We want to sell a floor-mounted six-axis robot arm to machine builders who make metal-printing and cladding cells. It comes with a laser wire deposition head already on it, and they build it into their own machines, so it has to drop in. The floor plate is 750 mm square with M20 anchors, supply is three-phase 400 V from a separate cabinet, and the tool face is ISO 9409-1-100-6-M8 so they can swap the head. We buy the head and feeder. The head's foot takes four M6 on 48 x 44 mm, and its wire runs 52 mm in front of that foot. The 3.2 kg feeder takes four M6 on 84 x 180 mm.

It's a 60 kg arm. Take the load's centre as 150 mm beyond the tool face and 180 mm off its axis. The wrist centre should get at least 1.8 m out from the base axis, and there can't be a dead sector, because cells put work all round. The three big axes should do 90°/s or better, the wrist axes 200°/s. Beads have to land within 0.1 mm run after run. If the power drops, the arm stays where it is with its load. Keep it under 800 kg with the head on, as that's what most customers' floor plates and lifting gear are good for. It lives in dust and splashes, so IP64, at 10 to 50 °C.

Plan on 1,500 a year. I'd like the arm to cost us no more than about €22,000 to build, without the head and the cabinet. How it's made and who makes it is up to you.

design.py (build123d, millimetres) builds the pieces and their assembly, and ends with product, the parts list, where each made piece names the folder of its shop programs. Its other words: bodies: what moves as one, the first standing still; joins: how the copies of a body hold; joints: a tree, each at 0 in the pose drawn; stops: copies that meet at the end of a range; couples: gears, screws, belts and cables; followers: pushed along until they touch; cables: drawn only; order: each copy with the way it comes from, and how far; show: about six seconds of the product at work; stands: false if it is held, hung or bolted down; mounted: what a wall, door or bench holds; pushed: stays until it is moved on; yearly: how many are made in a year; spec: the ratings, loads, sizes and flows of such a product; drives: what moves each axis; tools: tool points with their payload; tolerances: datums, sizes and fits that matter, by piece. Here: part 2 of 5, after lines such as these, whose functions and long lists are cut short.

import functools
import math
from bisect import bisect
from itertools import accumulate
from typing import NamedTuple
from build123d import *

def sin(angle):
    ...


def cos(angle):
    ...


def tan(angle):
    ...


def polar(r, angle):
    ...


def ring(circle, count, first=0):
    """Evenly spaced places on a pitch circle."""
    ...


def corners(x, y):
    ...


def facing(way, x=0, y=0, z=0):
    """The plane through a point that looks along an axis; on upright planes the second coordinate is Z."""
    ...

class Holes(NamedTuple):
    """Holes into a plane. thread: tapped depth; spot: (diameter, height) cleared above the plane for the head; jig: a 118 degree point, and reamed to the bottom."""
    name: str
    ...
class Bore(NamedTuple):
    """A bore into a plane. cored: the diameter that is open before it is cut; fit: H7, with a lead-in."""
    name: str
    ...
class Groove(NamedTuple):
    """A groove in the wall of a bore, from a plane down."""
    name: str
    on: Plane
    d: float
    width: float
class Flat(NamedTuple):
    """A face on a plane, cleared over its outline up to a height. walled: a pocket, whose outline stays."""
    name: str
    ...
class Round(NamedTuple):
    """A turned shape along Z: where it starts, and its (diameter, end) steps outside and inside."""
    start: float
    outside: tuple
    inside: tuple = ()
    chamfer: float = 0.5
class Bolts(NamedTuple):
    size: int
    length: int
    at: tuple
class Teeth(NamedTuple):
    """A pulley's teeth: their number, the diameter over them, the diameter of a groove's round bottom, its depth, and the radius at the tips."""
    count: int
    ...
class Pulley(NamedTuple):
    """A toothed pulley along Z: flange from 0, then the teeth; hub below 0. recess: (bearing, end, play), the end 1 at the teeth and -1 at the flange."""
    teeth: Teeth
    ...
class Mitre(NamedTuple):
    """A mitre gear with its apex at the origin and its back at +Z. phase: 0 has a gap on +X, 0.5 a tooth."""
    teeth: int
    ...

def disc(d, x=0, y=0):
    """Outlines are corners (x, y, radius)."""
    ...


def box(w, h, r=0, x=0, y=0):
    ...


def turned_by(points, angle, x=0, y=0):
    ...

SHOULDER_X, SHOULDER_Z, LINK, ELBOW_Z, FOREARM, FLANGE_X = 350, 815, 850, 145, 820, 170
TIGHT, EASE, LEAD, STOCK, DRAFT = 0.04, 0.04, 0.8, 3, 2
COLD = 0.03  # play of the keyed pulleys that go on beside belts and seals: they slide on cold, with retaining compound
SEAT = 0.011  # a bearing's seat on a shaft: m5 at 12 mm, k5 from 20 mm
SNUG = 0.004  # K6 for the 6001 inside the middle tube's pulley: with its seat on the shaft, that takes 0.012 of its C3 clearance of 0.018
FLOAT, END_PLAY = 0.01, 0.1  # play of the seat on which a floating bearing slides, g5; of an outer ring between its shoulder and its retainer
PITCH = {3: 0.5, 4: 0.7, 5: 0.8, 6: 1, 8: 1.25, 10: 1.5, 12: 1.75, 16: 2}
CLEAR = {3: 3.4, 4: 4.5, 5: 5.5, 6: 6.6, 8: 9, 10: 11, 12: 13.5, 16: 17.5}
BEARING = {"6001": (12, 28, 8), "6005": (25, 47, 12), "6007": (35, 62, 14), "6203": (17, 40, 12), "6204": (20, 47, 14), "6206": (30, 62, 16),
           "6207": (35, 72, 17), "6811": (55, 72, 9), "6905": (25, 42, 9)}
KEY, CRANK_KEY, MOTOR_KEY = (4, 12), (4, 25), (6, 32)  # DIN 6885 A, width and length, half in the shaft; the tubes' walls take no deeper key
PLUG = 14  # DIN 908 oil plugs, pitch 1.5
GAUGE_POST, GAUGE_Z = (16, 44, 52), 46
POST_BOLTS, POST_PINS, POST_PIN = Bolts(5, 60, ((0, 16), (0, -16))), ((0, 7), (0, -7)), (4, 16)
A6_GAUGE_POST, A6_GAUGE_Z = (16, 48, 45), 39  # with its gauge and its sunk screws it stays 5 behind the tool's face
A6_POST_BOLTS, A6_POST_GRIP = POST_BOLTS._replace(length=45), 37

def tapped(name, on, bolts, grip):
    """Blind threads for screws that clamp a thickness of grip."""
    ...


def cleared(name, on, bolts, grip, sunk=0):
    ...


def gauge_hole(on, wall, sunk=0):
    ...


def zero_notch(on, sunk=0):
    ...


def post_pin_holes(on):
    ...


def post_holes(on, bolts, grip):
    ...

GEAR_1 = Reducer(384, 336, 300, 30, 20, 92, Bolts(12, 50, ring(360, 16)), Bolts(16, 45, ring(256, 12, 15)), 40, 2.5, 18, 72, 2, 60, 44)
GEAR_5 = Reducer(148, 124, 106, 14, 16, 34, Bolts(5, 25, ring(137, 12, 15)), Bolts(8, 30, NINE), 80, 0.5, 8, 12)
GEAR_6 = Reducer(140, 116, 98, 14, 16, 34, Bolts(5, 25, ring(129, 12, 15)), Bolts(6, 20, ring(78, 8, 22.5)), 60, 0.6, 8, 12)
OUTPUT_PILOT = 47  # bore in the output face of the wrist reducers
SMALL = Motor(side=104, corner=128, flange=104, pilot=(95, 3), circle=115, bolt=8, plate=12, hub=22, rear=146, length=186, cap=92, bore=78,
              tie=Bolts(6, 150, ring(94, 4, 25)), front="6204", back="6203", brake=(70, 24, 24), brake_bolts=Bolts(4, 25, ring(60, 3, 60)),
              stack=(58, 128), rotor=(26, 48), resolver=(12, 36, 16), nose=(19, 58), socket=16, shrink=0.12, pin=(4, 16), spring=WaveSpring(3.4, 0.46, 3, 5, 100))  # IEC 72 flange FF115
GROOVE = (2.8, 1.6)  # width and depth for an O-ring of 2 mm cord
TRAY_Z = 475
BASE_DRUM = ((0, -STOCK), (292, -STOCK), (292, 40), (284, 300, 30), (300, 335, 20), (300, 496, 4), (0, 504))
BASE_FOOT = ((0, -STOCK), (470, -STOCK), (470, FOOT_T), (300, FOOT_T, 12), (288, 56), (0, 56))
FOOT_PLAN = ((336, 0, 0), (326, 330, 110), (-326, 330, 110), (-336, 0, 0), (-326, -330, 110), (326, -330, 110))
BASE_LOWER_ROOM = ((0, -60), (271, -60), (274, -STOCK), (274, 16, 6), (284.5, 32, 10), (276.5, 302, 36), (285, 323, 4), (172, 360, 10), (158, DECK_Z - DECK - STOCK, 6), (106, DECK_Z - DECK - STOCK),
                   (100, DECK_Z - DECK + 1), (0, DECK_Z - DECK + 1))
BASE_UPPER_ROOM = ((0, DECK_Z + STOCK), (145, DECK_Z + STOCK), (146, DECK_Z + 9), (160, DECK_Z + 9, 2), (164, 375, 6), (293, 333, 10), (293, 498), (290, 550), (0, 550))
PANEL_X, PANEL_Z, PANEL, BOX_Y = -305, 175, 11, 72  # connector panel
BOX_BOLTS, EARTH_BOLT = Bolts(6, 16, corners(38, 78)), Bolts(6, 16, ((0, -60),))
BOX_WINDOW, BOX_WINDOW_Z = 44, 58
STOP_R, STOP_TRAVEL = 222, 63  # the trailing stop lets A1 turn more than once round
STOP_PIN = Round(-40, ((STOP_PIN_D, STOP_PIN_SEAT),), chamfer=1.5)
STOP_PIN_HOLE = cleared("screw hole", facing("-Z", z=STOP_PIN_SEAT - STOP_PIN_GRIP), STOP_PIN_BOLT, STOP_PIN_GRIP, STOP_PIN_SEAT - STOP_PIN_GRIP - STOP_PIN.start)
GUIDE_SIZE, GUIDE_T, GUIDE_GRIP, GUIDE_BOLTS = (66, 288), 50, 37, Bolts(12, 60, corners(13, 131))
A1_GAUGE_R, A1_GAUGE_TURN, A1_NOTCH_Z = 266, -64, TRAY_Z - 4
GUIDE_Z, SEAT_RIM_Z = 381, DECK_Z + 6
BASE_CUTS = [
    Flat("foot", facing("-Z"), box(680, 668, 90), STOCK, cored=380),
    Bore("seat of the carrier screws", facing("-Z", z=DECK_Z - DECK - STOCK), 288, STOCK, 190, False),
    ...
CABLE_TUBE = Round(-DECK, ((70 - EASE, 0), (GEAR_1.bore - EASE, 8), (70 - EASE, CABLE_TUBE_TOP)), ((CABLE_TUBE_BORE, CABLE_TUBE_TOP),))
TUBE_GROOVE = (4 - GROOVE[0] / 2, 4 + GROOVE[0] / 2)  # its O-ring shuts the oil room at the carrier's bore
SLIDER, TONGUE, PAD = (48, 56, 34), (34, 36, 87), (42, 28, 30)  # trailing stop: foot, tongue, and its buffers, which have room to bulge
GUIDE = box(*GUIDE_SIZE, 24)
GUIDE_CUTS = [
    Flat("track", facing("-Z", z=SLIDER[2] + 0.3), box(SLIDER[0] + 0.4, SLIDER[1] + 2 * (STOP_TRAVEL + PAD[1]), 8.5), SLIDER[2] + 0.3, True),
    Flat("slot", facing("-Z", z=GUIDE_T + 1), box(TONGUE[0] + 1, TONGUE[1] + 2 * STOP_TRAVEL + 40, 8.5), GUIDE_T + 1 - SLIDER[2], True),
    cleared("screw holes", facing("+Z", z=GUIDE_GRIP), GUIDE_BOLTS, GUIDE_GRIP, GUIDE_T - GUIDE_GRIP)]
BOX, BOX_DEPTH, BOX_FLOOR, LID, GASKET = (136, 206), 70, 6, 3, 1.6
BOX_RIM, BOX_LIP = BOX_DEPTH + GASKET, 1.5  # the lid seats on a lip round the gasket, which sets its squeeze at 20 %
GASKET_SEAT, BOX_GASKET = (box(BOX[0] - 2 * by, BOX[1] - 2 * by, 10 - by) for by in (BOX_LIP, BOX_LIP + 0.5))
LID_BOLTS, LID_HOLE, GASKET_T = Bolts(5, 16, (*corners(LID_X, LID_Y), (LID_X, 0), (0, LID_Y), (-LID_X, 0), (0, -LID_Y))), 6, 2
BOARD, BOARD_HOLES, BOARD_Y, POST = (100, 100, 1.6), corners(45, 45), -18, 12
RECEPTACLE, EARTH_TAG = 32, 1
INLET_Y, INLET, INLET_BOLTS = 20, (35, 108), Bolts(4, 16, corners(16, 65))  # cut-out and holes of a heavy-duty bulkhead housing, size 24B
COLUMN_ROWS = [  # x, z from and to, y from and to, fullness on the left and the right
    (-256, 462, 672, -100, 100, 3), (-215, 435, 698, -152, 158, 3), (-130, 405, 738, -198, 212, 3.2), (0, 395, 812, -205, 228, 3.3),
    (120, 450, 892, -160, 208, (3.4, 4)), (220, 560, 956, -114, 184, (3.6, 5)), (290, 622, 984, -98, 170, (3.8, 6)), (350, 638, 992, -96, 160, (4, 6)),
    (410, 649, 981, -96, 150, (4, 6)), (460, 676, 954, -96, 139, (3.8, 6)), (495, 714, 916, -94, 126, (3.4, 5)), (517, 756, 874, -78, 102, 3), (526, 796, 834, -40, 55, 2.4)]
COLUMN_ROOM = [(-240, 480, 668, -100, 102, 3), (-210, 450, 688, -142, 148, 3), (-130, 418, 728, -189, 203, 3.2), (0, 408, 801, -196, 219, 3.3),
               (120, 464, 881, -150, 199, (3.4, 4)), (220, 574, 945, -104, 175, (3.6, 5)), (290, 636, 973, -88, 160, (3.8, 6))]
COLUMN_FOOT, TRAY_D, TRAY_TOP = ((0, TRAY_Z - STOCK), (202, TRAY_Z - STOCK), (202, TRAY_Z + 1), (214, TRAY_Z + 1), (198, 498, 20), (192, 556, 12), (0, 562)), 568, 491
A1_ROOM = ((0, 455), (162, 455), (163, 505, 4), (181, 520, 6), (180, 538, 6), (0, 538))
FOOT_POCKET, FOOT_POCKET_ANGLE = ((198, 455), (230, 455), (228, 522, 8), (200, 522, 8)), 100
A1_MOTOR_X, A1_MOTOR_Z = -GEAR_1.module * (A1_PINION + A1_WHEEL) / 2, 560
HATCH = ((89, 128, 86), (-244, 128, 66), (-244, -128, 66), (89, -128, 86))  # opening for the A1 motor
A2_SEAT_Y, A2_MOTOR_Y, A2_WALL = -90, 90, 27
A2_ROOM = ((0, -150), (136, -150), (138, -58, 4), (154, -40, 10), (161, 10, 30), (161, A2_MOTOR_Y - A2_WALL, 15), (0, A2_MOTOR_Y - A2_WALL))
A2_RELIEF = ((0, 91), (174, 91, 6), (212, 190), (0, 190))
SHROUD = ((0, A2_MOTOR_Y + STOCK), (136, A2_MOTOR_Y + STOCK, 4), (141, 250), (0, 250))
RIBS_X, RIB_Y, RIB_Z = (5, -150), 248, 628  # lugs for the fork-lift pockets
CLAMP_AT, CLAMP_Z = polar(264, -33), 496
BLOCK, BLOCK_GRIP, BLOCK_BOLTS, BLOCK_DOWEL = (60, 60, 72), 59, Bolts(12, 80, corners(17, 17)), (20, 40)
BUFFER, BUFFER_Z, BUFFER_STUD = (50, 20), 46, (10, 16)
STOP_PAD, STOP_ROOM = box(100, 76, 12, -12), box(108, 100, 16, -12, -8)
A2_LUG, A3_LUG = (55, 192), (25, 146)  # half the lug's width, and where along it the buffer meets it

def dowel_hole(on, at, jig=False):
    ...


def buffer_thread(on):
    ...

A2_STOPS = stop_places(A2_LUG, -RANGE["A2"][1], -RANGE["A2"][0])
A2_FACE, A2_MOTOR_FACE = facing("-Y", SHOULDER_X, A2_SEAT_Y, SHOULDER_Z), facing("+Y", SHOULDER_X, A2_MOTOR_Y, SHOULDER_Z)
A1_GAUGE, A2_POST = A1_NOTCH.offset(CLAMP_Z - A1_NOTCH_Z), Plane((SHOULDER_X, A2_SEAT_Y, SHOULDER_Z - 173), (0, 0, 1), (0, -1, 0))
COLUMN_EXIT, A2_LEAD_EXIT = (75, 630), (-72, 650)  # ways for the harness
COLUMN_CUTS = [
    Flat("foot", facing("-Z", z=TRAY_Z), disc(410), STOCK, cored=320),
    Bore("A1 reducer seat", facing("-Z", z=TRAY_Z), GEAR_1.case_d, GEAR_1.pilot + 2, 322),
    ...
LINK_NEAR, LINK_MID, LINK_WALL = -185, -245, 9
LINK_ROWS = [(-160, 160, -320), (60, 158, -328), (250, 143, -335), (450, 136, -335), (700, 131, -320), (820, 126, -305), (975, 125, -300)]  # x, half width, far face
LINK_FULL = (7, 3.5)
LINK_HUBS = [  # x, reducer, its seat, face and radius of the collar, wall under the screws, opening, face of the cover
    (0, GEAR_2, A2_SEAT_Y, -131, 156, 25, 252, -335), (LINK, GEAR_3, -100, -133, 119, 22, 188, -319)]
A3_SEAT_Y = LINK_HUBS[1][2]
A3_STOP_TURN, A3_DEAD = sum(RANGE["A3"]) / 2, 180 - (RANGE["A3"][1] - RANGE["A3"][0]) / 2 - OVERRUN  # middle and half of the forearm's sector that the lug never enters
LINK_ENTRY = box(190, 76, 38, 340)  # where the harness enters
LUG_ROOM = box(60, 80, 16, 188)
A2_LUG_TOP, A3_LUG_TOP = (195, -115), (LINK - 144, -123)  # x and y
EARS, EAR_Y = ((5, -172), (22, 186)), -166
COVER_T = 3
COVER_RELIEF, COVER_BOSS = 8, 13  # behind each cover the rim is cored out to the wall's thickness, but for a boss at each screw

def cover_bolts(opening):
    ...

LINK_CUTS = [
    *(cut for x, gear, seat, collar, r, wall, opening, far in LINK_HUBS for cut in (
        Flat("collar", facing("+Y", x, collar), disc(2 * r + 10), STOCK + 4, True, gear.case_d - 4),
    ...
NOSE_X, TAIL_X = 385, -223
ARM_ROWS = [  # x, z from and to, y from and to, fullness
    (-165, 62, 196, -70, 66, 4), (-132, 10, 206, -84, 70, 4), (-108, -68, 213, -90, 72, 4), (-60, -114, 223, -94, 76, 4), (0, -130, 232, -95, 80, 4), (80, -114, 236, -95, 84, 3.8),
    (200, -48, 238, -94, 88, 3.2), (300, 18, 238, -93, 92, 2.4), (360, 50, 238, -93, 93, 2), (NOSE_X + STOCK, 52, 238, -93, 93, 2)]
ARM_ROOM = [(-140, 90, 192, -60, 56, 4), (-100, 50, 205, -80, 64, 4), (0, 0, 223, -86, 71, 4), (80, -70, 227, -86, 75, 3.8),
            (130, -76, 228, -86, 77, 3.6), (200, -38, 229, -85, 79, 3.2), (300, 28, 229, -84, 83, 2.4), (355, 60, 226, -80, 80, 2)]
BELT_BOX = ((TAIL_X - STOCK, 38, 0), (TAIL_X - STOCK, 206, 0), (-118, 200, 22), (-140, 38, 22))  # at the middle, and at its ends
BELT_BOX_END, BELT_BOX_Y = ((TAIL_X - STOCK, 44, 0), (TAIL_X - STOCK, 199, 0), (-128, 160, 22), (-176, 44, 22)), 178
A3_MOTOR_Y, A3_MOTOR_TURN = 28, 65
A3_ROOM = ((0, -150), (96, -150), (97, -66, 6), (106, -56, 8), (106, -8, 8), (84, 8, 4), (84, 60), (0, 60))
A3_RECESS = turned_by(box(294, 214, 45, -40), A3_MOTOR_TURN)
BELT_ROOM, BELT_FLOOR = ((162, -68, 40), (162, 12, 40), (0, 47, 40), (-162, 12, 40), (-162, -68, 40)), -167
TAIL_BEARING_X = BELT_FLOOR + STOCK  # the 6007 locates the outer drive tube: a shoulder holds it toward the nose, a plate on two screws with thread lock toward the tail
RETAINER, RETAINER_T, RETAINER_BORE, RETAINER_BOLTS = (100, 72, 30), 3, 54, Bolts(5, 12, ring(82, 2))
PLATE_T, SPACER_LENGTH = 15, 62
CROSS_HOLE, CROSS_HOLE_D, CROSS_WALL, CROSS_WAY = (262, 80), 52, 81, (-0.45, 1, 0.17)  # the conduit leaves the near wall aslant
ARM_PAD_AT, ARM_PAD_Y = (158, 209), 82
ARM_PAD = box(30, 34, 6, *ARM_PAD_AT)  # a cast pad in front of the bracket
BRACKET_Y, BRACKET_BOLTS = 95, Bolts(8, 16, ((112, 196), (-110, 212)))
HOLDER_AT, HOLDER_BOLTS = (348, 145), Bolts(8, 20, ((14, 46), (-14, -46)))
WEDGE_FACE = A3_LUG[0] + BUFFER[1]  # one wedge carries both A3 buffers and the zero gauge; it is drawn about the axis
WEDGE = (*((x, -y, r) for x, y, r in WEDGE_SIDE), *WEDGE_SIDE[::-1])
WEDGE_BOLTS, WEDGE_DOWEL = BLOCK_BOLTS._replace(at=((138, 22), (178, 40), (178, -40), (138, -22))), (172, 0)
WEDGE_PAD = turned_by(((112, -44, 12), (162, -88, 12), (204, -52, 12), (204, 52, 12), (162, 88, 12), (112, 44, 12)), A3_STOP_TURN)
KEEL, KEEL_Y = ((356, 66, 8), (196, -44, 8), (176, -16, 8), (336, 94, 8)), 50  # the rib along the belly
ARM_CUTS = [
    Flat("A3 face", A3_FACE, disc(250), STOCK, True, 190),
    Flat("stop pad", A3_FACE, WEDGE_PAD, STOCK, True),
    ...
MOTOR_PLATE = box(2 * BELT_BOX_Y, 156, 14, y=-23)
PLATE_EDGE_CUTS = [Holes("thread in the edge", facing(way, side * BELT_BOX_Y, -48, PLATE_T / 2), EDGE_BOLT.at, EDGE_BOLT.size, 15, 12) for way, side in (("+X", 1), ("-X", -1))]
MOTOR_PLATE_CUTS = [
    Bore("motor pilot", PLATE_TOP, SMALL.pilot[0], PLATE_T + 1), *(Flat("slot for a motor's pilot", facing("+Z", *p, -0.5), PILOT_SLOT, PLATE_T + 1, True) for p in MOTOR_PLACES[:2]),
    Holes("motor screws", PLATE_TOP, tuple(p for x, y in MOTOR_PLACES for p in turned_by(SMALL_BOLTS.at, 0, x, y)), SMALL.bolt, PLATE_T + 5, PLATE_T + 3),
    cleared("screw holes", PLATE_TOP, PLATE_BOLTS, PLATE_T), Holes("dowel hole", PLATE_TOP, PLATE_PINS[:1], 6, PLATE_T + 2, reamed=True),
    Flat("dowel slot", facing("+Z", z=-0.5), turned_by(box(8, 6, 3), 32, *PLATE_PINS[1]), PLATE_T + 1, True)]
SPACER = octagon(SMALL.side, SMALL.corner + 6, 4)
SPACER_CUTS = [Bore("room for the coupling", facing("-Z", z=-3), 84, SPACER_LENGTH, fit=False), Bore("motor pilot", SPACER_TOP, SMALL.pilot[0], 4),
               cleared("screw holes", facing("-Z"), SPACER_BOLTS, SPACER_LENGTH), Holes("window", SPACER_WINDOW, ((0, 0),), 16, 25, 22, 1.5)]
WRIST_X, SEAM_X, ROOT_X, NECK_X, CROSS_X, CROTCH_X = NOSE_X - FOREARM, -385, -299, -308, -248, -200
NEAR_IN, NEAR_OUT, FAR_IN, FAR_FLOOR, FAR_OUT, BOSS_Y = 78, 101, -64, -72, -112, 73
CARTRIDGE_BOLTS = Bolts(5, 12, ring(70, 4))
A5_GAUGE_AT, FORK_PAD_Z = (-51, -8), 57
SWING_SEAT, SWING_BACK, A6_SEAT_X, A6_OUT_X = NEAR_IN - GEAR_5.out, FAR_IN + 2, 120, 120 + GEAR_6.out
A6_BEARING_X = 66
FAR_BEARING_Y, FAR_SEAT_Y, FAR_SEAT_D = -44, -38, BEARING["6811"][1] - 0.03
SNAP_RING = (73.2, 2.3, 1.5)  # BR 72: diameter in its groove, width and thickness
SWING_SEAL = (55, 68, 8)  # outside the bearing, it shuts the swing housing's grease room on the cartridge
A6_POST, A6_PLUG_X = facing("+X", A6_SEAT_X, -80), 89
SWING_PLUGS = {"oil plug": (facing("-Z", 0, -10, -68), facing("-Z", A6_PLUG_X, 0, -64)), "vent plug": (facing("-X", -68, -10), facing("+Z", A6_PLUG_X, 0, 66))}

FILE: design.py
SWING_CUTS = [
    Flat("A5 reducer face", facing("+Y", y=SWING_SEAT), disc(GEAR_5.flange_d + 5), 24, True, 112),
    Bore("A5 reducer seat", facing("+Y", y=SWING_SEAT), GEAR_5.case_d, GEAR_5.pilot + 0.5, 76),
    Bore("bearing seat", facing("+Y", y=FAR_SEAT_Y), FAR_SEAT_D, FAR_SEAT_Y - FAR_BEARING_Y + BEARING["6811"][2], 56),
    Groove("snap ring groove", facing("-Y", y=FAR_BEARING_Y), SNAP_RING[0], SNAP_RING[2] + 2 * END_PLAY),
    Flat("back", facing("-Y", y=SWING_BACK), disc(204), 9, True, 56),
    Bore("seal seat", facing("-Y", y=SWING_BACK), *SWING_SEAL[1:], 56),
    Bore("way for the cartridge", facing("-Y", y=SWING_BACK + SWING_SEAL[2]), 65, 2, 56, False),
    Flat("A6 reducer face", facing("+X", A6_SEAT_X), disc(150), STOCK),
    Bore("A6 reducer seat", facing("+X", A6_SEAT_X), GEAR_6.case_d, GEAR_6.pilot + 1),
    Bore("oil room", facing("+X", A6_SEAT_X - GEAR_6.pilot - 1), 66, 21, fit=False),
    Bore("input bearing seat", facing("+X", A6_BEARING_X + 16), 62, 16),
    Bore("way for the mitre gear", facing("+X", A6_BEARING_X), 51, 40, fit=False),
    tapped("A5 case screws", facing("+Y", y=SWING_SEAT), GEAR_5.case_bolts, GEAR_5.flange),
    tapped("A6 case screws", facing("+X", A6_SEAT_X), GEAR_6.case_bolts, GEAR_6.flange),
    Flat("pad of the gauge post", A6_POST, box(44, 60, 8), STOCK), *post_holes(A6_POST, A6_POST_BOLTS, A6_POST_GRIP), zero_notch(facing("-Y", A5_GAUGE_AT[0], SWING_BACK, A5_GAUGE_AT[1])),
    *(Holes(name, face, ((0, 0),), PLUG, 36, 16, 1.5, (22, 9)) for name, faces in SWING_PLUGS.items() for face in faces)]
FLANGE_T = FLANGE_X - A6_OUT_X  # ISO 9409-1-100-6-M8: 125 h8 rim, 63 H7 recess, 8 H7 pin hole
TOOL_FLANGE = Round(-FLANGE_T - 5, ((OUTPUT_PILOT - EASE, -FLANGE_T), (125 - EASE, 0)), ((0, -6), (63, 0)))
TOOL_BOLTS, TOOL_PIN = Bolts(8, 40, ring(100, 6)), ((0, 50),)
TOOL_FLANGE_CUTS = [cleared("carrier screws", facing("+Z", z=-7), GEAR_6.out_bolts, FLANGE_T - 7, 7), Holes("tool screws", Plane.XY, TOOL_BOLTS.at, 8, FLANGE_T + 5, FLANGE_T + 3),
                    Holes("pin hole", Plane.XY, TOOL_PIN, 8, 9, reamed=True), zero_notch(facing("-X", -62.5, 0, A6_SEAT_X + A6_GAUGE_Z - FLANGE_X))]

# ---------------------------------------------------------------- wrist drive

ARM_TEETH, WRIST_TEETH, FLARE = Teeth(24, 59.7, 5.3, 3.5, 0.8), Teeth(38, 59.3, 3.2, 2.2, 0.5), 7  # HTD 8M and 5M; each flank of a groove leans out by the flare
PULLEY_FLANGE = 66
SET_SCREW = Holes("set screw", facing("+Y", 0, 16, 10), ((0, 0),), 4, 14, 12, spot=(4.5, 14))
# The outer pulley's hub holds the 6007 against the tube's shoulder, and its set screw, sunk under a groove, stands in a recess of the tube. The 6905 in it floats on the middle tube,
# as the aluminium arm grows 0.3 more than the tubes; the middle pulley's hub keeps it in
SET_SCREW_LENGTH, LOCK_SCREW_R, LOCK_SCREW_Z = 10, 26, 8
LOCK_SCREW = SET_SCREW._replace(on=facing("+Y", 0, LOCK_SCREW_R, LOCK_SCREW_Z), spot=(4.5, 4))
PULLEY_LENGTH, NARROW_LENGTH = 25, 20
PULL_FLANGE, PULL_TEETH = (Holes("pulling threads", on, ring(40, 2, 90), 5, 13, 10) for on in (facing("-Z"), facing("+Z", z=PULLEY_LENGTH)))
# In the fork's two pulleys the outer ring of the 6001 turns under the A5 belt's pull, and holds its shaft along: it is set in retaining compound
PULLEYS = {"motor": Pulley(ARM_TEETH, 19, PULLEY_LENGTH, hub=27, hub_d=36, key=MOTOR_KEY[0], cuts=(PULL_TEETH,)), "short motor": Pulley(ARM_TEETH, 19, PULLEY_LENGTH, key=MOTOR_KEY[0], cuts=(PULL_TEETH,)),
           "outer": Pulley(ARM_TEETH, 35, PULLEY_LENGTH, hub=5, hub_d=43, recess=("6905", 1, -SEAT), cuts=(LOCK_SCREW,)),
           "middle": Pulley(ARM_TEETH, 22, PULLEY_LENGTH, hub=1, hub_d=30, recess=("6001", 1, -SNUG), cuts=(PULL_TEETH,)),
           "flange side": Pulley(WRIST_TEETH, 22, PULLEY_LENGTH, 4, recess=("6001", -1, COLD), cuts=(PULL_FLANGE,)),
           "tooth side": Pulley(WRIST_TEETH, 22, PULLEY_LENGTH, 4, recess=("6001", 1, COLD), cuts=(PULL_TEETH,)), "narrow": Pulley(WRIST_TEETH, 12 + EASE, NARROW_LENGTH, cuts=(SET_SCREW,))}
MITRE_MODULE, MITRE_FACE, MITRE_RECESS, BACKLASH = 2, 8, 46, 0.16
MITRES = {"inner": Mitre(24, 12, 24, 37, 0), "hollow": Mitre(24, 24, 34, 36, 0.5), "tube": Mitre(36, 22, 40, 60, 0, "6001"), "cross": Mitre(36, 12, 24, 45, 0.5)}
A5_BELT_X, A4_BELT_X, A6_BELT_Y, A5_BELT_Y = TAIL_X + 2 - FOREARM, TAIL_X + 29 - FOREARM, -78, -104
A6_MOTOR_X = TAIL_X - PLATE_T - SPACER_LENGTH - FOREARM
TUBE_SEAL, CARTRIDGE_SEAL, BORE_SEAL = (25, 32, 4), (25, 38, 7), (14, 20, 3)  # they keep the gears' grease from the belts
TUBE_END, HOLLOW_START, CARTRIDGE_SEAL_Z = NECK_X - 18, 19, 59
NEEDLE, NEEDLE_DEPTH, MIDDLE_START, MIDDLE_BORE = (12, 16, 14), 212, A5_BELT_X + 9, 15.5
NEEDLE_SEAT = Holes("needle bearing seat", facing("-Z", z=MIDDLE_START), ((0, 0),), NEEDLE[1], NEEDLE_DEPTH, reamed=True, jig=True)  # it presses the drawn cup down to its size
NEEDLE_X = MIDDLE_START + NEEDLE_DEPTH - NEEDLE[2] - 1
OUTER_TUBE = Round(A4_BELT_X + 10, ((35 + SEAT, TAIL_BEARING_X - FOREARM + BEARING["6007"][2]), (37, WRIST_X), (35 - EASE, TUBE_END)), ((28, TUBE_END - TUBE_SEAL[2]), (TUBE_SEAL[1], TUBE_END)))
LOCK_SEAT = Flat("seat of the set screw", facing("-Y", 0, SET_SCREW_LENGTH - LOCK_SCREW_R, A4_BELT_X + PULLEY_LENGTH - LOCK_SCREW_Z), disc(4.5), 2, True)
MIDDLE_TUBE = Round(MIDDLE_START, ((22 - COLD, A5_BELT_X + PULLEY_LENGTH + PULLEYS["middle"].hub), (25 - FLOAT, NECK_X - 16), (26, NECK_X - 12), (25 + SEAT, NECK_X), (22 + TIGHT, CROSS_X - 46.5)), ((MIDDLE_BORE, CROSS_X - 46.5),), 0.6)
INNER_SHAFT = Round(A6_MOTOR_X + 59, ((12 - EASE / 2, A5_BELT_X), (12 + SEAT, A5_BELT_X + 8), (NEEDLE[0], NEEDLE_X + 24), (13, CROSS_X - 46), (12 + SEAT, CROSS_X - 20)))
CROSS_SHAFT = Round(A5_BELT_Y - NARROW_LENGTH, ((12 + SEAT, A6_BELT_Y - 17), (14 - EASE, 32), (12 + SEAT, 54)))
A5_SHAFT = Round(A5_BELT_Y - NARROW_LENGTH, ((12 + SEAT, A6_BELT_Y - 17), (14 - EASE, 27), (12 - EASE, 56)))
A6_SHAFT = Round(20, ((12 + SEAT, 37), (24, A6_BEARING_X - 4), (36, A6_BEARING_X), (30 + SEAT, A6_BEARING_X + 16), (20, A6_OUT_X - 51), (12 - EASE, A6_OUT_X - 22)))
HOLLOW_SHAFT = Round(HOLLOW_START, ((24 + TIGHT, 36), (28, 38), (25 + SEAT, -A6_BELT_Y), (22 - COLD, 94)), ((BORE_SEAL[1], HOLLOW_START + BORE_SEAL[2]), (15, 94)))
INPUT_KEY, NARROW_KEY = 36, A5_BELT_Y - NARROW_LENGTH / 2  # from a wrist reducer's output face to the key in its input; the key in a narrow pulley
KEYS = {  # (diameter, place along the shaft, key)
    OUTER_TUBE: ((35, A4_BELT_X + 18, KEY), (35, NECK_X - INPUT_KEY, KEY)), MIDDLE_TUBE: ((22, A5_BELT_X + 17, KEY), (22, CROSS_X - 53.5, KEY)),
    INNER_SHAFT: ((12, CROSS_X - 28.5, KEY),), CROSS_SHAFT: ((12, NARROW_KEY, KEY), (12, 38.5, KEY)),
    A5_SHAFT: ((12, NARROW_KEY, KEY), (12, NEAR_IN - INPUT_KEY, CRANK_KEY)), A6_SHAFT: ((12, 28.5, KEY), (12, A6_OUT_X - INPUT_KEY, CRANK_KEY)), HOLLOW_SHAFT: ((24, 29.5, KEY), (22, 86, KEY))}
MOTOR_KEYWAY = (SMALL.nose[0], -37, MOTOR_KEY)
CARTRIDGE = Round(38, ((55 - FLOAT, -FAR_FLOOR), (84, 5 - FAR_FLOOR)), ((42, 47), (38, 65), (47, 5 - FAR_FLOOR)))
CARTRIDGE_CUTS = [Holes("screw holes", facing("+Z", z=5 - FAR_FLOOR), CARTRIDGE_BOLTS.at, 5.5, 6, countersink=11.2)]

# ---------------------------------------------------------------- fittings

POST_GAUGE, WEDGE_GAUGE = facing("-X", -GAUGE_POST[0] / 2, 0, GAUGE_Z), facing("+X", 143, 0, GAUGE_Z)
GAUGE_POST_CUTS = [cleared("screw holes", facing("-Z"), POST_BOLTS, GAUGE_POST[2]), post_pin_holes(facing("-Z")), gauge_hole(POST_GAUGE, GAUGE_POST[0])]
A6_POST_GAUGE = facing("-X", -A6_GAUGE_POST[0] / 2, 0, A6_GAUGE_Z)
A6_GAUGE_POST_CUTS = [cleared("screw holes", facing("+Z", z=A6_POST_GRIP), A6_POST_BOLTS, A6_POST_GRIP, A6_GAUGE_POST[2] - A6_POST_GRIP), post_pin_holes(facing("-Z")),
                      gauge_hole(A6_POST_GAUGE, A6_GAUGE_POST[0])]
BLOCK_TOP = facing("+Z", z=BLOCK_GRIP)
BLOCK_CUTS = [cleared("screw holes", BLOCK_TOP, BLOCK_BOLTS, BLOCK_GRIP, BLOCK[2] - BLOCK_GRIP), buffer_thread(facing("+Y", 0, BLOCK[1] / 2, BUFFER_Z)), dowel_hole(facing("-Z"), (0, 0))]
WEDGE_BUFFERS = [buffer_thread(Plane((*turned_by([(A3_LUG[1], -side * WEDGE_FACE)], side * A3_DEAD)[0], BUFFER_Z), (0, 0, 1), (*polar(1, side * (A3_DEAD + 90)), 0))) for side in (1, -1)]
WEDGE_CUTS = [cleared("screw holes", BLOCK_TOP, WEDGE_BOLTS, BLOCK_GRIP, BLOCK[2] - BLOCK_GRIP), dowel_hole(facing("-Z"), WEDGE_DOWEL), gauge_hole(WEDGE_GAUGE, 21)._replace(spot=(24, 53)), *WEDGE_BUFFERS]
BRACKET_T, BRACKET_FRONT, BRACKET_REAR = 3, 180, -204
BRACKET_SIDE = ((BRACKET_FRONT - 6, 286, 0), (168, 286, 0), (168, 294, 3), (BRACKET_REAR + 6, 294, 0), (BRACKET_REAR + 6, 246, 0), (-190, 246, 0), (-190, 212, 6),
                (-110, 198, 20), (45, 182, 20), (168, 182, 6), (168, 242, 0), (BRACKET_FRONT - 6, 242, 0))
BRACKET_LEAVES = ((242, 286, 135, 135), (246, 294, 150, 95))  # z from and to, and how far the lower and the upper edge reach
SPARE_HOLES, SPARE_D = ((63, 263), (14, 261), (140, 218), (87, 220)), 30
COUPLINGS = ((128, 260), (-155, 262), (-40, 268), (-85, 262))
BAND_AT, BAND_WAY = (195, 124, 106), (-1, 0.35, 0.3)  # a band round the arm's conduit
HOOD_AT, HOOD_CUT_OUT, HOOD_BOLTS = (-12, 217), (82, 35), Bolts(4, 12, corners(51.5, 16))  # heavy-duty bulkhead housing, size 16B
LEAF_HOLES, LEAF_HOLE = ((62, 264), (-8, 264)), 7  # y and z in the front leaf

# ---------------------------------------------------------------- deposition head, from the flange

TOOL_Y, ADAPTER_X, BACK_X, BACK_T, BACK_Z = 60, 18, 36, 12, (-88, 420)
TOOL_SPACER = Round(-5, ((63 - EASE, 0), (120, ADAPTER_X), (63 - EASE, ADAPTER_X + 5)), ((40, ADAPTER_X + 5),))
TOOL_SPACER_CUTS = [cleared("screw holes", facing("+Z", z=ADAPTER_X), TOOL_BOLTS, ADAPTER_X), Holes("pin hole", facing("+Z", z=ADAPTER_X), TOOL_PIN, 8, ADAPTER_X + 2, reamed=True)]
TOOL_ADAPTER, BACK_BOLTS = box(2 * TOOL_Y, 172, 4, y=22), Bolts(8, 25, ((47, 90), (-47, 90), (47, -42), (-47, -42)))
ADAPTER_TOP, BACK_TOP = facing("+Z", z=BACK_X), facing("+Z", z=BACK_X + BACK_T)
TOOL_ADAPTER_CUTS = [Bore("pilot", ADAPTER_TOP, 63, BACK_X - ADAPTER_X + 1), cleared("flange screws", facing("+Z", z=BACK_X - 9), TOOL_BOLTS, 9, 9),
                     Holes("pin hole", ADAPTER_TOP, TOOL_PIN, 8, 20, reamed=True), Holes("backplate screws", ADAPTER_TOP, BACK_BOLTS.at, 8, 23, 21)]
BACKPLATE = ((TOOL_Y, BACK_Z[1], 3), (-TOOL_Y, BACK_Z[1], 3), (-TOOL_Y, BACK_Z[0], 18), (TOOL_Y, BACK_Z[0], 18))
RAILS_Z, RAIL, RAIL_BOLTS = (-70, 125, 400), (20, 40), Bolts(6, 50, ((-35, 0), (35, 0)))
MOUNT_Z, MOUNT, MOUNT_SEAT, MOUNT_BOLTS = -22, (66, 64, 118), 109.5, Bolts(8, 120, ((0, 20), (0, -20)))
HEAD_X, HEAD_BOLTS = 218, Bolts(6, 20, corners(24, 22))
FEEDER_Z, FEEDER_BOLTS = 260, Bolts(6, 16, corners(42, 90))
BACKPLATE_CUTS = [cleared("adapter screws", BACK_TOP, BACK_BOLTS, BACK_T),
                  Holes("rail and feeder screws", BACK_TOP, (*((x, z) for z in RAILS_Z for x, _ in RAIL_BOLTS.at), *turned_by(FEEDER_BOLTS.at, 0, 0, FEEDER_Z)), 6, BACK_T + 4, BACK_T + 2),
                  Holes("mount screws", BACK_TOP, turned_by(MOUNT_BOLTS.at, 0, 0, MOUNT_Z), 8, BACK_T + 5, BACK_T + 3)]
RAIL_SCREW_Z = 30
RAIL_CUTS = [cleared("screw holes", facing("+Z", z=RAIL[1]), RAIL_BOLTS, RAIL[1]), *(Holes("cover screw", facing(way, x, 0, RAIL_SCREW_Z), ((0, 0),), 4, 12, 10) for way, x in (("+X", TOOL_Y), ("-X", -TOOL_Y)))]
MOUNT_CUTS = [cleared("screw holes", facing("+Z", z=MOUNT_SEAT), MOUNT_BOLTS, 62, MOUNT[2] - MOUNT_SEAT), cleared("screw holes", facing("-Z"), MOUNT_BOLTS, 52), tapped("head screws", facing("+Z", z=MOUNT[2]), HEAD_BOLTS, 8),
              *(Flat("side pocket", facing(way, x, 0, 72), box(40, 30, 6), 10, True) for way, x in (("+X", MOUNT[0] / 2 - 10), ("-X", 10 - MOUNT[0] / 2))),
              *(Holes("threads for accessories", facing(way, side * MOUNT[0] / 2, 0, 96), ((10, 0), (-10, 0)), 5, 13, 10) for way, side in (("+X", 1), ("-X", -1)))]
HOOD_T, HOOD_R, HOOD_FLANGE = 2, 3, 15
HOOD_PLAN = ((50, TOOL_Y), (112, TOOL_Y), (283, 33))  # inside face of the cover: rear edge, kink, front corner
HOOD_LEG_X, HOOD_LOW, HOOD_TOP, HOOD_RIDGE_X = 102, 110, 513, 266
HOOD_HEEL = ((HOOD_PLAN[0][0], BACK_Z[0] + 14), (HOOD_PLAN[0][0] + 14, BACK_Z[0]))  # the chamfer at the foot of each leg
HOOD_HOLES = (*((BACK_X + BACK_T + RAIL_SCREW_Z, z) for z in RAILS_Z), (183, 415))  # for the cover's screws, and an open one high in each side
NOZZLE_Z = -240
CONE = ((0, -224), (26, -224), (57, -187), (99, -109), (96, -106), (44, -86), (0, -86))
LASERS = tuple(pair + step for pair in (0, 120, 240) for step in (-27, 27))
LASER_R, LASER_Z, LASER_TILT = 72, -96, 21
STEM_SCREWS = [facing("+Y", x, 17, z) for x, z in ((2, -20), (-20, -20), (-9, 8))]

# ---------------------------------------------------------------- sculpted bodies

def section(x, y0, y1, z0, z1, n, mid, slope):
    """The outline across X at x: y0 to y1 wide at height mid, z0 to z1 high; n: how full it is above and below mid. Both halves lean in by slope, the draft."""
    y, half, edges = (y0 + y1) / 2, (y1 - y0) / 2, []
    for high, power in zip((z1 - mid, z0 - mid), n):
        lean = min(slope * abs(high), 0.6 * half)
        turns = [k * math.pi / 400 for k in range(401)]
        rise = [abs(math.sin(t)) ** (2 / power) if 0 < k < 400 else 0 for k, t in enumerate(turns)]
        fine = [Vector(x, y + (half - lean * r) * math.copysign(abs(math.cos(t)) ** (2 / power), math.cos(t)), mid + high * r) for t, r in zip(turns, rise)]
        run = [0, *accumulate((b - a).length for a, b in zip(fine, fine[1:]))]
        spots = [(bisect(run, s := run[-1] * k / 16) - 1, s) for k in range(1, 16)]
        points = [fine[0], *(fine[i] + (fine[i + 1] - fine[i]) * ((s - run[i]) / (run[i + 1] - run[i])) for i, s in spots), fine[-1]]
        ways = [Vector(0, -lean, way * high).normalized() * (run[-1] / 16) for way in (1, -1)]
        edges.append(Edge.make_spline(points, ways, parameters=list(range(17)), scale=False))
    return Wire(edges)


def barrel(row, depth):
    """Rows that close an end over depth, as a barrel about Z that narrows at its tip."""
    x, y0, y1, z0, z1, n, mid = row
    y, out = (y0 + y1) / 2, []
    for f in (0.12, 0.2, 0.3, 0.4, 0.5, 0.6, 0.7, 0.8, 0.87, 0.93, 0.97, 0.99, 1):
        fz = 1 - (1 - f) ** 4 * 1.3
        out.append((x + depth * (1 - math.sqrt(1 - f * f)), y + (y0 - y) * f, y + (y1 - y) * f, mid + (z0 - mid) * fz, mid + (z1 - mid) * fz, n, mid))
    return out


def even(rows):
    """Rows at even steps, on curves that pass through the given ones and never overshoot them."""
    flat = [(*r[:5], *(r[5] if isinstance(r[5], tuple) else (r[5], r[5])), r[6]) for r in rows]
    steps = [math.hypot(b[0] - a[0], max(abs(v - u) for u, v in zip(a[1:5], b[1:5]))) for a, b in zip(flat, flat[1:])]
    rates = [[(v - u) / h for u, v in zip(a, b)] for a, b, h in zip(flat, flat[1:], steps)]
    slopes = [rates[0], *([2 * p * q / (p + q) if p * q > 0 else 0 for p, q in zip(a, b)] for a, b in zip(rates, rates[1:])), rates[-1]]
    out, count = [], min(max(round(sum(steps) / 15), 20), 40)
    for i in range(count):
        s, k = i * sum(steps) / (count - 1), 0
        while k < len(steps) - 1 and s > steps[k]:
            s, k = s - steps[k], k + 1
        t, h = s / steps[k], steps[k]
        r = [(1 + 2 * t) * (1 - t) ** 2 * a + t * (1 - t) ** 2 * h * p + t * t * (3 - 2 * t) * b + t * t * (t - 1) * h * q for a, b, p, q in zip(flat[k], flat[k + 1], slopes[k], slopes[k + 1])]
        out.append((*r[:5], (r[5], r[6]), r[7]))
    return out


def body(rows, at, mid=0, start=0, end=0, draft=2):
    """A smooth solid along the X of the plane at, through rows (x, y0, y1, z0, z1, n), parted at z = mid; start and end close it as barrels of that radius."""
    rows = [(*r, mid) for r in rows]
    rows = even((barrel(rows[0], start) if start else rows[:1]) + rows[1:-1] + (barrel(rows[-1], -end)[::-1] if end else rows[-1:]))
    near = [(rows[max(k - 1, 0)], rows[min(k + 1, len(rows) - 1)]) for k in range(len(rows))]
    steep = [min(math.hypot(1, max(abs(b[1] - a[1]), abs(b[2] - a[2])) / (b[0] - a[0])), 4) for a, b in near]
    return Solid.make_loft([at * section(*r, tan(draft) * s) for r, s in zip(rows, steep)])


def side_body(rows, mid=0, **ends):
    """A body along X through rows (x, z0, z1, y0, y1, n), parted at y = mid."""
    rows = [(x, z0, z1, -y1, -y0, n[::-1] if isinstance(n, tuple) else n) for x, z0, z1, y0, y1, n in rows]
    return body(rows, Plane.XZ, -mid, **ends)


# ---------------------------------------------------------------- features

def path_of(points):
    """For each corner (x, y, radius) of an outline: where its arc starts, its middle, and where it ends."""
    spots = [Vector(p[0], p[1]) for p in points]
    for k, (p, here) in enumerate(zip(points, spots)):
        r = p[2] if len(p) > 2 else 0
        a, b = (spots[k - 1] - here).normalized(), (spots[(k + 1) % len(spots)] - here).normalized()
        half = a.get_angle(b) / 2
        yield (here + a * r / tan(half), here + (a + b).normalized() * (r / sin(half) - r), here + b * r / tan(half)) if r else (here, None, here)


def outline(points):
    """The face on XY inside corners (x, y, radius)."""
    if sum(a[0] * b[1] - a[1] * b[0] for a, b in zip(points, (*points[1:], points[0]))) < 0:
        points = points[::-1]
    arcs, edges = list(path_of(points)), []
    for (start, middle, end), (following, _, _) in zip(arcs, arcs[1:] + arcs[:1]):
        if middle is not None:
            edges.append(Edge.make_three_point_arc(start, middle, end))
        if (following - end).length > 1e-4:
            edges.append(Edge.make_line(end, following))
    if len(edges) == 4 and all(e.geom_type == GeomType.CIRCLE for e in edges):
        edges = [Edge.make_circle(points[0][2], Plane(edges[0].arc_center))]
    return Face(Wire(edges))


def prism(points, on, height, draft=0):
    """An outline raised from a plane; with draft it narrows as it rises, or as it sinks if the height is negative."""
    if height < 0:
        points, on = [(p[0], -p[1], *p[2:]) for p in points], Plane(on.origin, on.x_dir, -on.z_dir)
    way = Vector(0, 0, abs(height))
    return on * (Solid.extrude_taper(outline(points), way, draft) if draft else Solid.extrude(outline(points), way))


def spun(points, on=Plane.XY):
    """A half section (r, z, radius) revolved about a plane's normal."""
    return on * Solid.revolve(Plane.XZ * outline(points), 360, Axis.Z)


def rod(d, start, end, on=Plane.XY, bore=0):
    return spun(((bore / 2, start), (d / 2, start), (d / 2, end), (bore / 2, end)), on)


def moved_to(on, x, y, z=0):
    return Plane(on.from_local_coords((x, y, z)), on.x_dir, on.z_dir)


def skin_of(shape, inside=False):
    """The (r, z) line of a turned shape's outside or inside, with its projecting corners chamfered."""
    points, z = [], shape.start
    for d, end in (shape.inside or ((0, shape.outside[-1][1]),)) if inside else shape.outside:
        first, last = d if isinstance(d, tuple) else (d, d)
        points += [p for p in ((first / 2, z), (last / 2, end)) if p not in points[-1:]]
        z = end
    out, line = -1 if inside else 1, []
    for k, (r, z) in enumerate(points):
        steps = [(way, out * (r - points[k - way][0]) if 0 <= k - way < len(points) else 9) for way in (1, -1) if not 0 <= k - way < len(points) or points[k - way][1] == z]
        if r and steps and steps[0][1] > shape.chamfer:
            way = steps[0][0]
            line += [(r - out * shape.chamfer, z), (r, z + way * shape.chamfer)][::way]
        else:
            line.append((r, z))
    return line


def half_section(shape):
    return Plane.XZ * outline(skin_of(shape) + skin_of(shape, True)[::-1])


def drill_size(holes):
    return round(holes.d - (holes.pitch or PITCH[holes.d]) + 0.001, 1) if holes.thread else round(holes.d - 0.2, 1) if holes.reamed else holes.d


def cutters(cut):
    """What a machined feature takes away."""
    if isinstance(cut, Flat):
        return [prism(cut.outline, cut.on, cut.height + (0 if cut.walled else 1))]
    if isinstance(cut, Groove):
        return [rod(cut.d, -cut.width, 0, cut.on)]
    r = cut.d / 2
    if isinstance(cut, Bore):
        mouth = [(r, -LEAD), (r + LEAD, 0)] if cut.fit else [(r, 0)]
        return [spun([(0, -cut.depth), (r, -cut.depth), *mouth, (0, 0)], cut.on)]
    core, full = drill_size(cut) / 2, cut.thread or cut.depth - (0.01 if cut.jig else 1)
    line = [(0, -cut.depth - core / tan(59 if cut.jig else 70)), (core, -cut.depth), *([(core, -full), (r, -full)] if core < r else [])]
    line += [(r, r - cut.countersink / 2), (cut.countersink / 2, 0)] if cut.countersink else [(r, 0)]
    line += [(cut.spot[0] / 2, 0), (cut.spot[0] / 2, cut.spot[1]), (0, cut.spot[1])] if cut.spot else [(0, 0)]
    return [spun(line, moved_to(cut.on, *p)) for p in cut.at]


def machine(cuts):
    """Cuts a list of features into the part that is being built."""
    for kind in (Flat, Bore, Groove, Holes):
        if tools := [tool for cut in cuts if isinstance(cut, kind) for tool in cutters(cut)]:
            add(tools, mode=Mode.SUBTRACT)


def hub_keyway(bore, start, end, side=1, key=KEY[0]):
    add(prism(box((bore + key) / 2 + 0.2, key, 0, side * ((bore + key) / 4 + 0.1)), Plane.XY.offset(start), end - start), mode=Mode.SUBTRACT)


def flank(module, teeth, r):
    """Half the angle that a 20 degree involute tooth spans at a radius."""
    involute = lambda a: math.degrees(math.tan(a) - a)
    base = module * teeth / 2 * cos(20)
    return math.degrees((math.pi * module - BACKLASH) / (2 * module * teeth)) + involute(math.radians(20)) - involute(math.acos(min(base / r, 1)))


def gear_face(module, teeth):
    """A spur gear with a tooth on +X."""
    pitch = module * teeth / 2
    root, tip = pitch - 1.25 * module, pitch + module
    foot, edges = max(root, pitch * cos(20)), []
    for k in range(teeth):
        middle = 360 * k / teeth
        for side in (-1, 1):
            points = [polar(r, middle + side * flank(module, teeth, r)) for r in (foot, (foot + tip) / 2, tip)]
            edges.append(Edge.make_three_point_arc(*points))
            if foot > root:
                edges.append(Edge.make_line(polar(root, middle + side * flank(module, teeth, foot)), points[0]))
        top, low = flank(module, teeth, tip), flank(module, teeth, foot)
        edges.append(Edge.make_three_point_arc(*(polar(tip, middle + a) for a in (-top, 0, top))))
        edges.append(Edge.make_three_point_arc(*(polar(root, middle + a) for a in (low, 180 / teeth, 360 / teeth - low))))
    return Face(Wire(edges))


# ---------------------------------------------------------------- base

@functools.cache
def base_blank():
    with BuildPart() as part:
        add(spun(BASE_FOOT))
        extrude(Plane.XY.offset(-10) * outline(FOOT_PLAN), 100, mode=Mode.INTERSECT)
        add(spun(BASE_DRUM))
        add(prism(box(296, 226, 20), facing("-X", -240, 0, PANEL_Z), -240 - PANEL_X + STOCK, 5))
    return part.part


def base_rooms():
    return [spun(BASE_LOWER_ROOM) + prism(box(266, 196, 14), facing("+X", PANEL_X + PANEL, 0, PANEL_Z), 80),
            spun(BASE_UPPER_ROOM) - [prism(turned_by(grown(GUIDE, 1), 0, -STOP_R), Plane.XY.offset(330), GUIDE_Z + STOCK - 330, DRAFT),
                                     prism(turned_by(box(48, 14, 6, A1_GAUGE_R + 14), A1_GAUGE_TURN), Plane.XY.offset(A1_NOTCH_Z - 1), -20),
                                     prism(turned_by(box(20, 14, 6, A1_GAUGE_R), A1_GAUGE_TURN), Plane.XY.offset(A1_NOTCH_Z - 1), STOCK + 1)]]


def make_base_frame():
    with BuildPart() as part:
        add(base_blank())
        add(base_rooms(), mode=Mode.SUBTRACT)
        machine(BASE_CUTS)
    return part.part


def turned_piece(shape, cuts=()):
    with BuildPart() as part:
        revolve(half_section(shape), Axis.Z)
        machine(cuts)
    return part.part


def plate_piece(points, start, end, cuts=()):
    with BuildPart() as part:
        extrude(Plane.XY.offset(start) * outline(points), end - start)
        machine(cuts)
    return part.part


def make_cable_tube():
    with BuildPart() as part:
        revolve(half_section(CABLE_TUBE), Axis.Z)
        add(rod(GEAR_1.bore + 2, *TUBE_GROOVE, bore=GEAR_1.bore - 2 * GROOVE[1]), mode=Mode.SUBTRACT)
    return part.part

def make_stop_guide():
    return plate_piece(GUIDE, 0, GUIDE_T, GUIDE_CUTS)


def make_a1_stop_pin():
    return turned_piece(STOP_PIN, [STOP_PIN_HOLE])


def make_trailing_stop():
    with BuildPart() as part:
        extrude(outline(box(*SLIDER[:2], 6)), SLIDER[2])
        extrude(outline(box(*TONGUE[:2], 3)), TONGUE[2])
    return part.part


def box_cuts():
    return [Flat("back", facing("-Z"), box(BOX[0] + 12, BOX[1] + 12, 5), 1), Flat("rim", facing("+Z", z=BOX_RIM), box(BOX[0] + 12, BOX[1] + 12, 5), 1),
            Flat("gasket seat", facing("+Z", z=BOX_DEPTH), GASKET_SEAT, GASKET + 0.5, True, 92),
            Bore("cable window", facing("-Z", y=BOX_WINDOW_Z), BOX_WINDOW, BOX_FLOOR + 1, fit=False), cleared("fixing holes", facing("-Z"), BOX_BOLTS, BOX_FLOOR),
            Holes("earth hole", facing("-Z", *EARTH_BOLT.at[0]), ((0, 0),), CLEAR[EARTH_BOLT.size], BOX_FLOOR + 1),
            Holes("board posts", facing("-Z", y=BOARD_Y), BOARD_HOLES, 3, BOX_FLOOR + 3, BOX_FLOOR + 1.5), tapped("lid screws", facing("+Z", z=BOX_DEPTH), LID_BOLTS, LID + GASKET)]


def box_mouth():
    """The inside of the wall, round a boss in each corner and one in the middle of each side."""
    x, y = BOX[0] / 2 - 6, BOX[1] / 2 - 6
    quarter = ((x, 16, 8), (x, y - 16, 8), (x - 16, y, 8), (16, y, 8))
    half = ((x - 9, 0, 8), *quarter, (0, y - 9, 8), *((-u, v, r) for u, v, r in quarter[::-1]))
    return (*half, *((-u, -v, r) for u, v, r in half))


def box_blank():
    top = Plane.XY.offset(BOX_RIM + 1)
    with BuildPart() as part:
        add(prism(box(*BOX, 10), top, -BOX_RIM - 2, DRAFT))
        add(prism(box_mouth(), top, BOX_FLOOR - BOX_RIM - 1, DRAFT), mode=Mode.SUBTRACT)
        fillet(part.edges().filter_by_position(Axis.Z, BOX_FLOOR - 0.1, BOX_FLOOR + 0.1), 3)
    return part.part


def make_junction_box():
    with BuildPart() as part:
        add(box_blank())
        machine(box_cuts())
    return part.part


def lid(opening, holes=()):
    with BuildPart() as part:
        with BuildSketch():
            RectangleRounded(*BOX, 10)
            with Locations(*LID_BOLTS.at):
                Circle(LID_HOLE / 2, mode=Mode.SUBTRACT)
            add([outline(opening), *(outline(disc(CLEAR[INLET_BOLTS.size], *p)) for p in holes)], mode=Mode.SUBTRACT)
        extrude(amount=LID)
    return part.part


def make_box_lid():
    return lid(disc(RECEPTACLE + 0.5, y=BOX_WINDOW_Z))


def make_power_box_lid():
    return lid(box(*INLET, 2, y=INLET_Y), turned_by(INLET_BOLTS.at, 0, y=INLET_Y))


def make_box_gasket():
    with BuildPart() as part:
        with BuildSketch():
            add(outline(BOX_GASKET))
            add(outline(box_mouth()), mode=Mode.SUBTRACT)
            with Locations(*LID_BOLTS.at):
                Circle(LID_HOLE / 2, mode=Mode.SUBTRACT)
        extrude(amount=GASKET_T)
    return part.part


def make_resolver_board():
    with BuildPart() as part:
        with BuildSketch():
            Rectangle(*BOARD[:2])
            with Locations(*BOARD_HOLES):
                Circle(1.6, mode=Mode.SUBTRACT)
        extrude(amount=BOARD[2])
    return part.part


# ---------------------------------------------------------------- column, link arm, forearm

@functools.cache
def column_blank():
    shoulder = facing("-Y", SHOULDER_X, 0, SHOULDER_Z)
    with BuildPart() as part:
        add(side_body(COLUMN_ROWS))
        split(bisect_by=Plane.XY.offset(TRAY_Z + 5))
        add(spun(A2_RELIEF, shoulder), mode=Mode.SUBTRACT)
        add(prism(((COLUMN_ROWS[0][0], 0), (COLUMN_ROWS[0][0] + 3, 130), (-300, 130), (-300, -130), (COLUMN_ROWS[0][0] + 3, -130)), Plane.XY.offset(TRAY_Z), 250), mode=Mode.SUBTRACT)
        tray = rod(TRAY_D, TRAY_Z, TRAY_TOP + 1) & prism(((0, TRAY_TOP), (-300, TRAY_TOP - 6), (-300, 0), (300, 0), (300, TRAY_TOP - 6)), Plane.YZ.offset(-300), 600)
        add([spun(COLUMN_FOOT), tray])
        add(spun(((0, 10), (168, 10), (163, STOCK - A2_SEAT_Y), (0, STOCK - A2_SEAT_Y)), shoulder))
        for x, z, angle, _ in A2_STOPS:
            add(prism(turned_by(box(120, 68, 10, -26), angle, x, z), shoulder, STOCK - A2_SEAT_Y, DRAFT))
        add(prism(box(40, 54, 8, 6), A2_POST.offset(A2_SEAT_Y), STOCK - A2_SEAT_Y, DRAFT))
        x, z, angle, _ = A2_STOPS[1]
        add(prism(turned_by(STOP_ROOM, angle, x, z), A2_FACE.offset(STOCK + 60), -60, DRAFT), mode=Mode.SUBTRACT)
        for x in RIBS_X:
            for way in ("+Y", "-Y"):
                add(prism(box(54, 120, 16), facing(way, x, 0, RIB_Z), RIB_Y + STOCK, DRAFT))
        add(spun(((0, 480), (40, 480), (30, 610), (0, 610)), facing("+Z", STOP_R)))  # the stop pin's boss runs up into the wall
        for x, y in (CLAMP_AT, tuple(A1_GAUGE.origin)[:2]):
            lean = -y * tan(1.2)
            add(prism(box(46, 18 + 2 * lean, 7, x, CLAMP_Z + STOCK - 9), Plane.XZ, 17 - y, 1.2))
    return part.part


@functools.cache
def column_rooms():
    shoulder = facing("+Y", SHOULDER_X, 0, SHOULDER_Z)
    floor = Plane.XY.offset(A1_MOTOR_Z + STOCK)
    with BuildPart() as hollow:
        add(side_body(COLUMN_ROOM))
        split(bisect_by=floor)
        add(spun(((0, -200), (226, -200), (181, -82, 8), (170, -70, 8), (170, 96, 12), (150, 116, 12), (152, 250), (0, 250)), shoulder), mode=Mode.SUBTRACT)
        add(prism(turned_by(grown(STOP_ROOM, 8), A2_STOPS[1][2], *A2_STOPS[1][:2]), A2_FACE.offset(-36), 136), mode=Mode.SUBTRACT)
        add(prism(box(200, 200, 0, 312, 990), Plane.XZ.offset(-250), 500), mode=Mode.SUBTRACT)
        add(prism(disc(84), facing("-Y", COLUMN_EXIT[0], -152, COLUMN_EXIT[1]), 60), mode=Mode.SUBTRACT)  # a collar for the conduit's grommet
        add([prism(HATCH, floor, 380), prism(disc(170, A1_MOTOR_X), floor, -13, DRAFT)])
        add([prism(disc(d), facing(way, x, y, z), 110, 1.2) for way, (x, z), y, d in (("-Y", COLUMN_EXIT, -130, 70), ("+Y", A2_LEAD_EXIT, 160, 38))])
    pocket = Solid.revolve(Plane.XZ * outline(FOOT_POCKET), FOOT_POCKET_ANGLE, Axis.Z).rotate(Axis.Z, 180 - FOOT_POCKET_ANGLE / 2)
    return [spun(A1_ROOM), pocket, hollow.part, spun(A2_ROOM, shoulder) + rod(172, 55, 100, shoulder) + spun(SHROUD, shoulder)]


def make_rotating_column():
    with BuildPart() as part:
        add(column_blank())
        add(column_rooms(), mode=Mode.SUBTRACT)
        machine(COLUMN_CUTS)
    return part.part


def link_body(wall):
    rows = [(x + wall * ((k == 0) - (k == len(LINK_ROWS) - 1)), wall - half, half - wall, far + wall, LINK_NEAR - wall, LINK_FULL) for k, (x, half, far) in enumerate(LINK_ROWS)]
    return side_body(rows, LINK_MID, start=LINK_ROWS[0][1] - wall, end=LINK_ROWS[-1][1] - wall)


@functools.cache
def link_blank():
    inner = Plane.XZ.offset(10 - LINK_NEAR)
    with BuildPart() as part:
        add(link_body(0))
        for x, _, _, collar, r, _, opening, far in LINK_HUBS:
            add(spun(((0, LINK_MID + 5), (r + 1, LINK_MID + 5), (r - 2, collar + STOCK), (0, collar + STOCK)), facing("+Y", x)))
            add(spun(((0, LINK_MID - 5), (opening / 2 + 22, LINK_MID - 5), (opening / 2 + 18, far - STOCK), (0, far - STOCK)), facing("+Y", x)))
        lug = prism(((130, A2_LUG[0] + 2, 4), (232, A2_LUG[0] + 2, 22), (232, -A2_LUG[0] - 2, 22), (130, -A2_LUG[0] - 2, 4)), inner, -70, DRAFT)
        add(lug.fillet(1.5, lug.edges().group_by(Axis.Y)[-1]))
        add(prism(box(54, 2 * A2_LUG[0] - 5, 8, A2_LUG_TOP[0]), Plane.XZ.offset(11 - A2_LUG_TOP[1]), -11, DRAFT))
        add([prism(box(length, 2 * A3_LUG[0] + 3, 6, LINK - 165 + length / 2), inner, -height, DRAFT) for length, height in ((58, 61), (42, A3_LUG_TOP[1] - inner.origin.Y))])
        for x, z in EARS:
            add(prism(box(66, 80, 18, x, z - math.copysign(20, z)), Plane.XZ.offset(-LINK_MID), LINK_MID - EAR_Y, DRAFT))
    return part.part


@functools.cache
def link_rooms():
    with BuildPart() as room:
        add(link_body(LINK_WALL))
        for x, gear, seat, collar, r, wall, opening, far in LINK_HUBS:
            hub, out = facing("+Y", x), seat - gear.out
            add(rod(2 * r + 16, out - wall - STOCK, 0, hub), mode=Mode.SUBTRACT)
            add(spun(((0, far - 50), (opening / 2 + 2, far - 50), (opening / 2, out - wall - STOCK), (50, out - wall - STOCK), (50, out + STOCK), (gear.carrier_d / 2 - 4, out + STOCK),
                      (gear.carrier_d / 2 - 4, out + 6), (gear.case_d / 2 - 3, out + 6), (gear.case_d / 2 - 1, collar + 45), (0, collar + 45)), hub))
            bosses = [rod(COVER_BOSS, far - 50, LINK_MID, moved_to(hub, *p)) for p in cover_bolts(opening).at]
            add(rod(opening + 2 * COVER_RELIEF, far - 50, LINK_MID - 10, hub) - bosses)
        add([prism(LINK_ENTRY, Plane.XZ.offset(290), 95), prism(LUG_ROOM, Plane.XZ.offset(220), -78, DRAFT)])
    return [room.part]


def make_link_arm():
    with BuildPart() as part:
        add(link_blank())
        add(link_rooms(), mode=Mode.SUBTRACT)
        machine(LINK_CUTS)
    return part.part


def hub_cover(opening, hole):
    with BuildPart() as part:
        with BuildSketch():
            Circle(opening / 2 + 18)
            with Locations(*cover_bolts(opening).at):
                Circle(3, mode=Mode.SUBTRACT)
            if hole:
                Circle(hole / 2, mode=Mode.SUBTRACT)
        extrude(amount=COVER_T)
    return part.part


def make_shoulder_cover():
    return hub_cover(LINK_HUBS[0][6], 0)


def make_elbow_cover():
    return hub_cover(LINK_HUBS[1][6], 56)


@functools.cache
def forearm_blank():
    with BuildPart() as part:
        add(side_body(ARM_ROWS))
        wing = Solid.make_loft([(Plane.XZ.offset(y) * outline(points)).outer_wire() for y, points in ((0, BELT_BOX), (BELT_BOX_Y, BELT_BOX_END))], True)
        wing = wing.fillet(10, [e for e in wing.edges().group_by(Axis.Y)[0] if e.center().X > TAIL_X])
        add([wing, wing.mirror(Plane.XZ)])
        add(prism(disc(245), Plane.XZ.offset(10), STOCK - A3_SEAT_Y - 10, DRAFT))
        add(prism(grown(WEDGE_PAD, -3), Plane.XZ.offset(10), STOCK - A3_SEAT_Y - 10, DRAFT))
        keel = prism(KEEL, Plane.XZ, KEEL_Y, DRAFT)
        keel = keel.fillet(5, keel.edges().group_by(Axis.Y)[0])
        add([keel, keel.mirror(Plane.XZ)])
        add(prism(box(54, 122, 16, *HOLDER_AT), Plane.XZ.offset(40), STOCK - A3_SEAT_Y - 40, DRAFT))
        for x, z in BRACKET_BOLTS.at:
            add(prism(disc(30, x, z), Plane.XZ, -BRACKET_Y - STOCK, DRAFT))
        add(prism(ARM_PAD, Plane.XZ, -ARM_PAD_Y, DRAFT))
    return part.part


@functools.cache
def forearm_rooms():
    line = facing("+X", z=ELBOW_Z)
    with BuildPart() as room:
        add(side_body(ARM_ROOM))
        add(rod(242, -150, 150, Plane.XZ), mode=Mode.SUBTRACT)
        add(prism(turned_by(box(230, 230, 53), A3_MOTOR_TURN), Plane.XZ.offset(6 - A3_MOTOR_Y), -100), mode=Mode.SUBTRACT)
        add(prism(box(116, 124, 20, 141, 56), Plane.XZ.offset(65), 45), mode=Mode.SUBTRACT)
        add(rod(90, 340, NOSE_X + 60, line))
        add(rod(46, -180, -120, line))
        add(rod(CROSS_HOLE_D, -130, 130, facing("-Y", CROSS_HOLE[0], 0, CROSS_HOLE[1])))
        add(prism(BELT_ROOM, facing("-X", BELT_FLOOR, 0, ELBOW_Z), 110))
    return [room.part, spun(A3_ROOM, facing("+Y")) + prism(A3_RECESS, Plane.XZ.offset(-130), 130 - A3_MOTOR_Y - STOCK, DRAFT)]


def make_forearm_housing():
    with BuildPart() as part:
        add(forearm_blank())
        add(forearm_rooms(), mode=Mode.SUBTRACT)
        machine(ARM_CUTS)
    return part.part


def make_bearing_retainer():
    with BuildPart() as part:
        with BuildSketch():
            RectangleRounded(*RETAINER)
            Circle(RETAINER_BORE / 2, mode=Mode.SUBTRACT)
            with Locations(*RETAINER_BOLTS.at):
                Circle(LID_HOLE / 2, mode=Mode.SUBTRACT)
        extrude(amount=RETAINER_T)
    return part.part


def make_motor_plate():
    return plate_piece(MOTOR_PLATE, 0, PLATE_T, MOTOR_PLATE_CUTS + PLATE_EDGE_CUTS)


def make_motor_spacer():
    with BuildPart() as part:
        extrude(outline(SPACER), SPACER_LENGTH)
        revolve(half_section(Round(-3, ((SMALL.pilot[0] - EASE, 1),), chamfer=0.3)), Axis.Z)
        machine(SPACER_CUTS)
    return part.part


def make_stop_block():
    return plate_piece(box(*BLOCK[:2], 4), 0, BLOCK[2], BLOCK_CUTS)


def make_stop_wedge():
    return plate_piece(WEDGE, 0, BLOCK[2], WEDGE_CUTS)


def make_gauge_post():
    return plate_piece(box(*GAUGE_POST[:2], 2), 0, GAUGE_POST[2], GAUGE_POST_CUTS)


def make_a6_gauge_post():
    return plate_piece(box(*A6_GAUGE_POST[:2], 2), 0, A6_GAUGE_POST[2], A6_GAUGE_POST_CUTS)
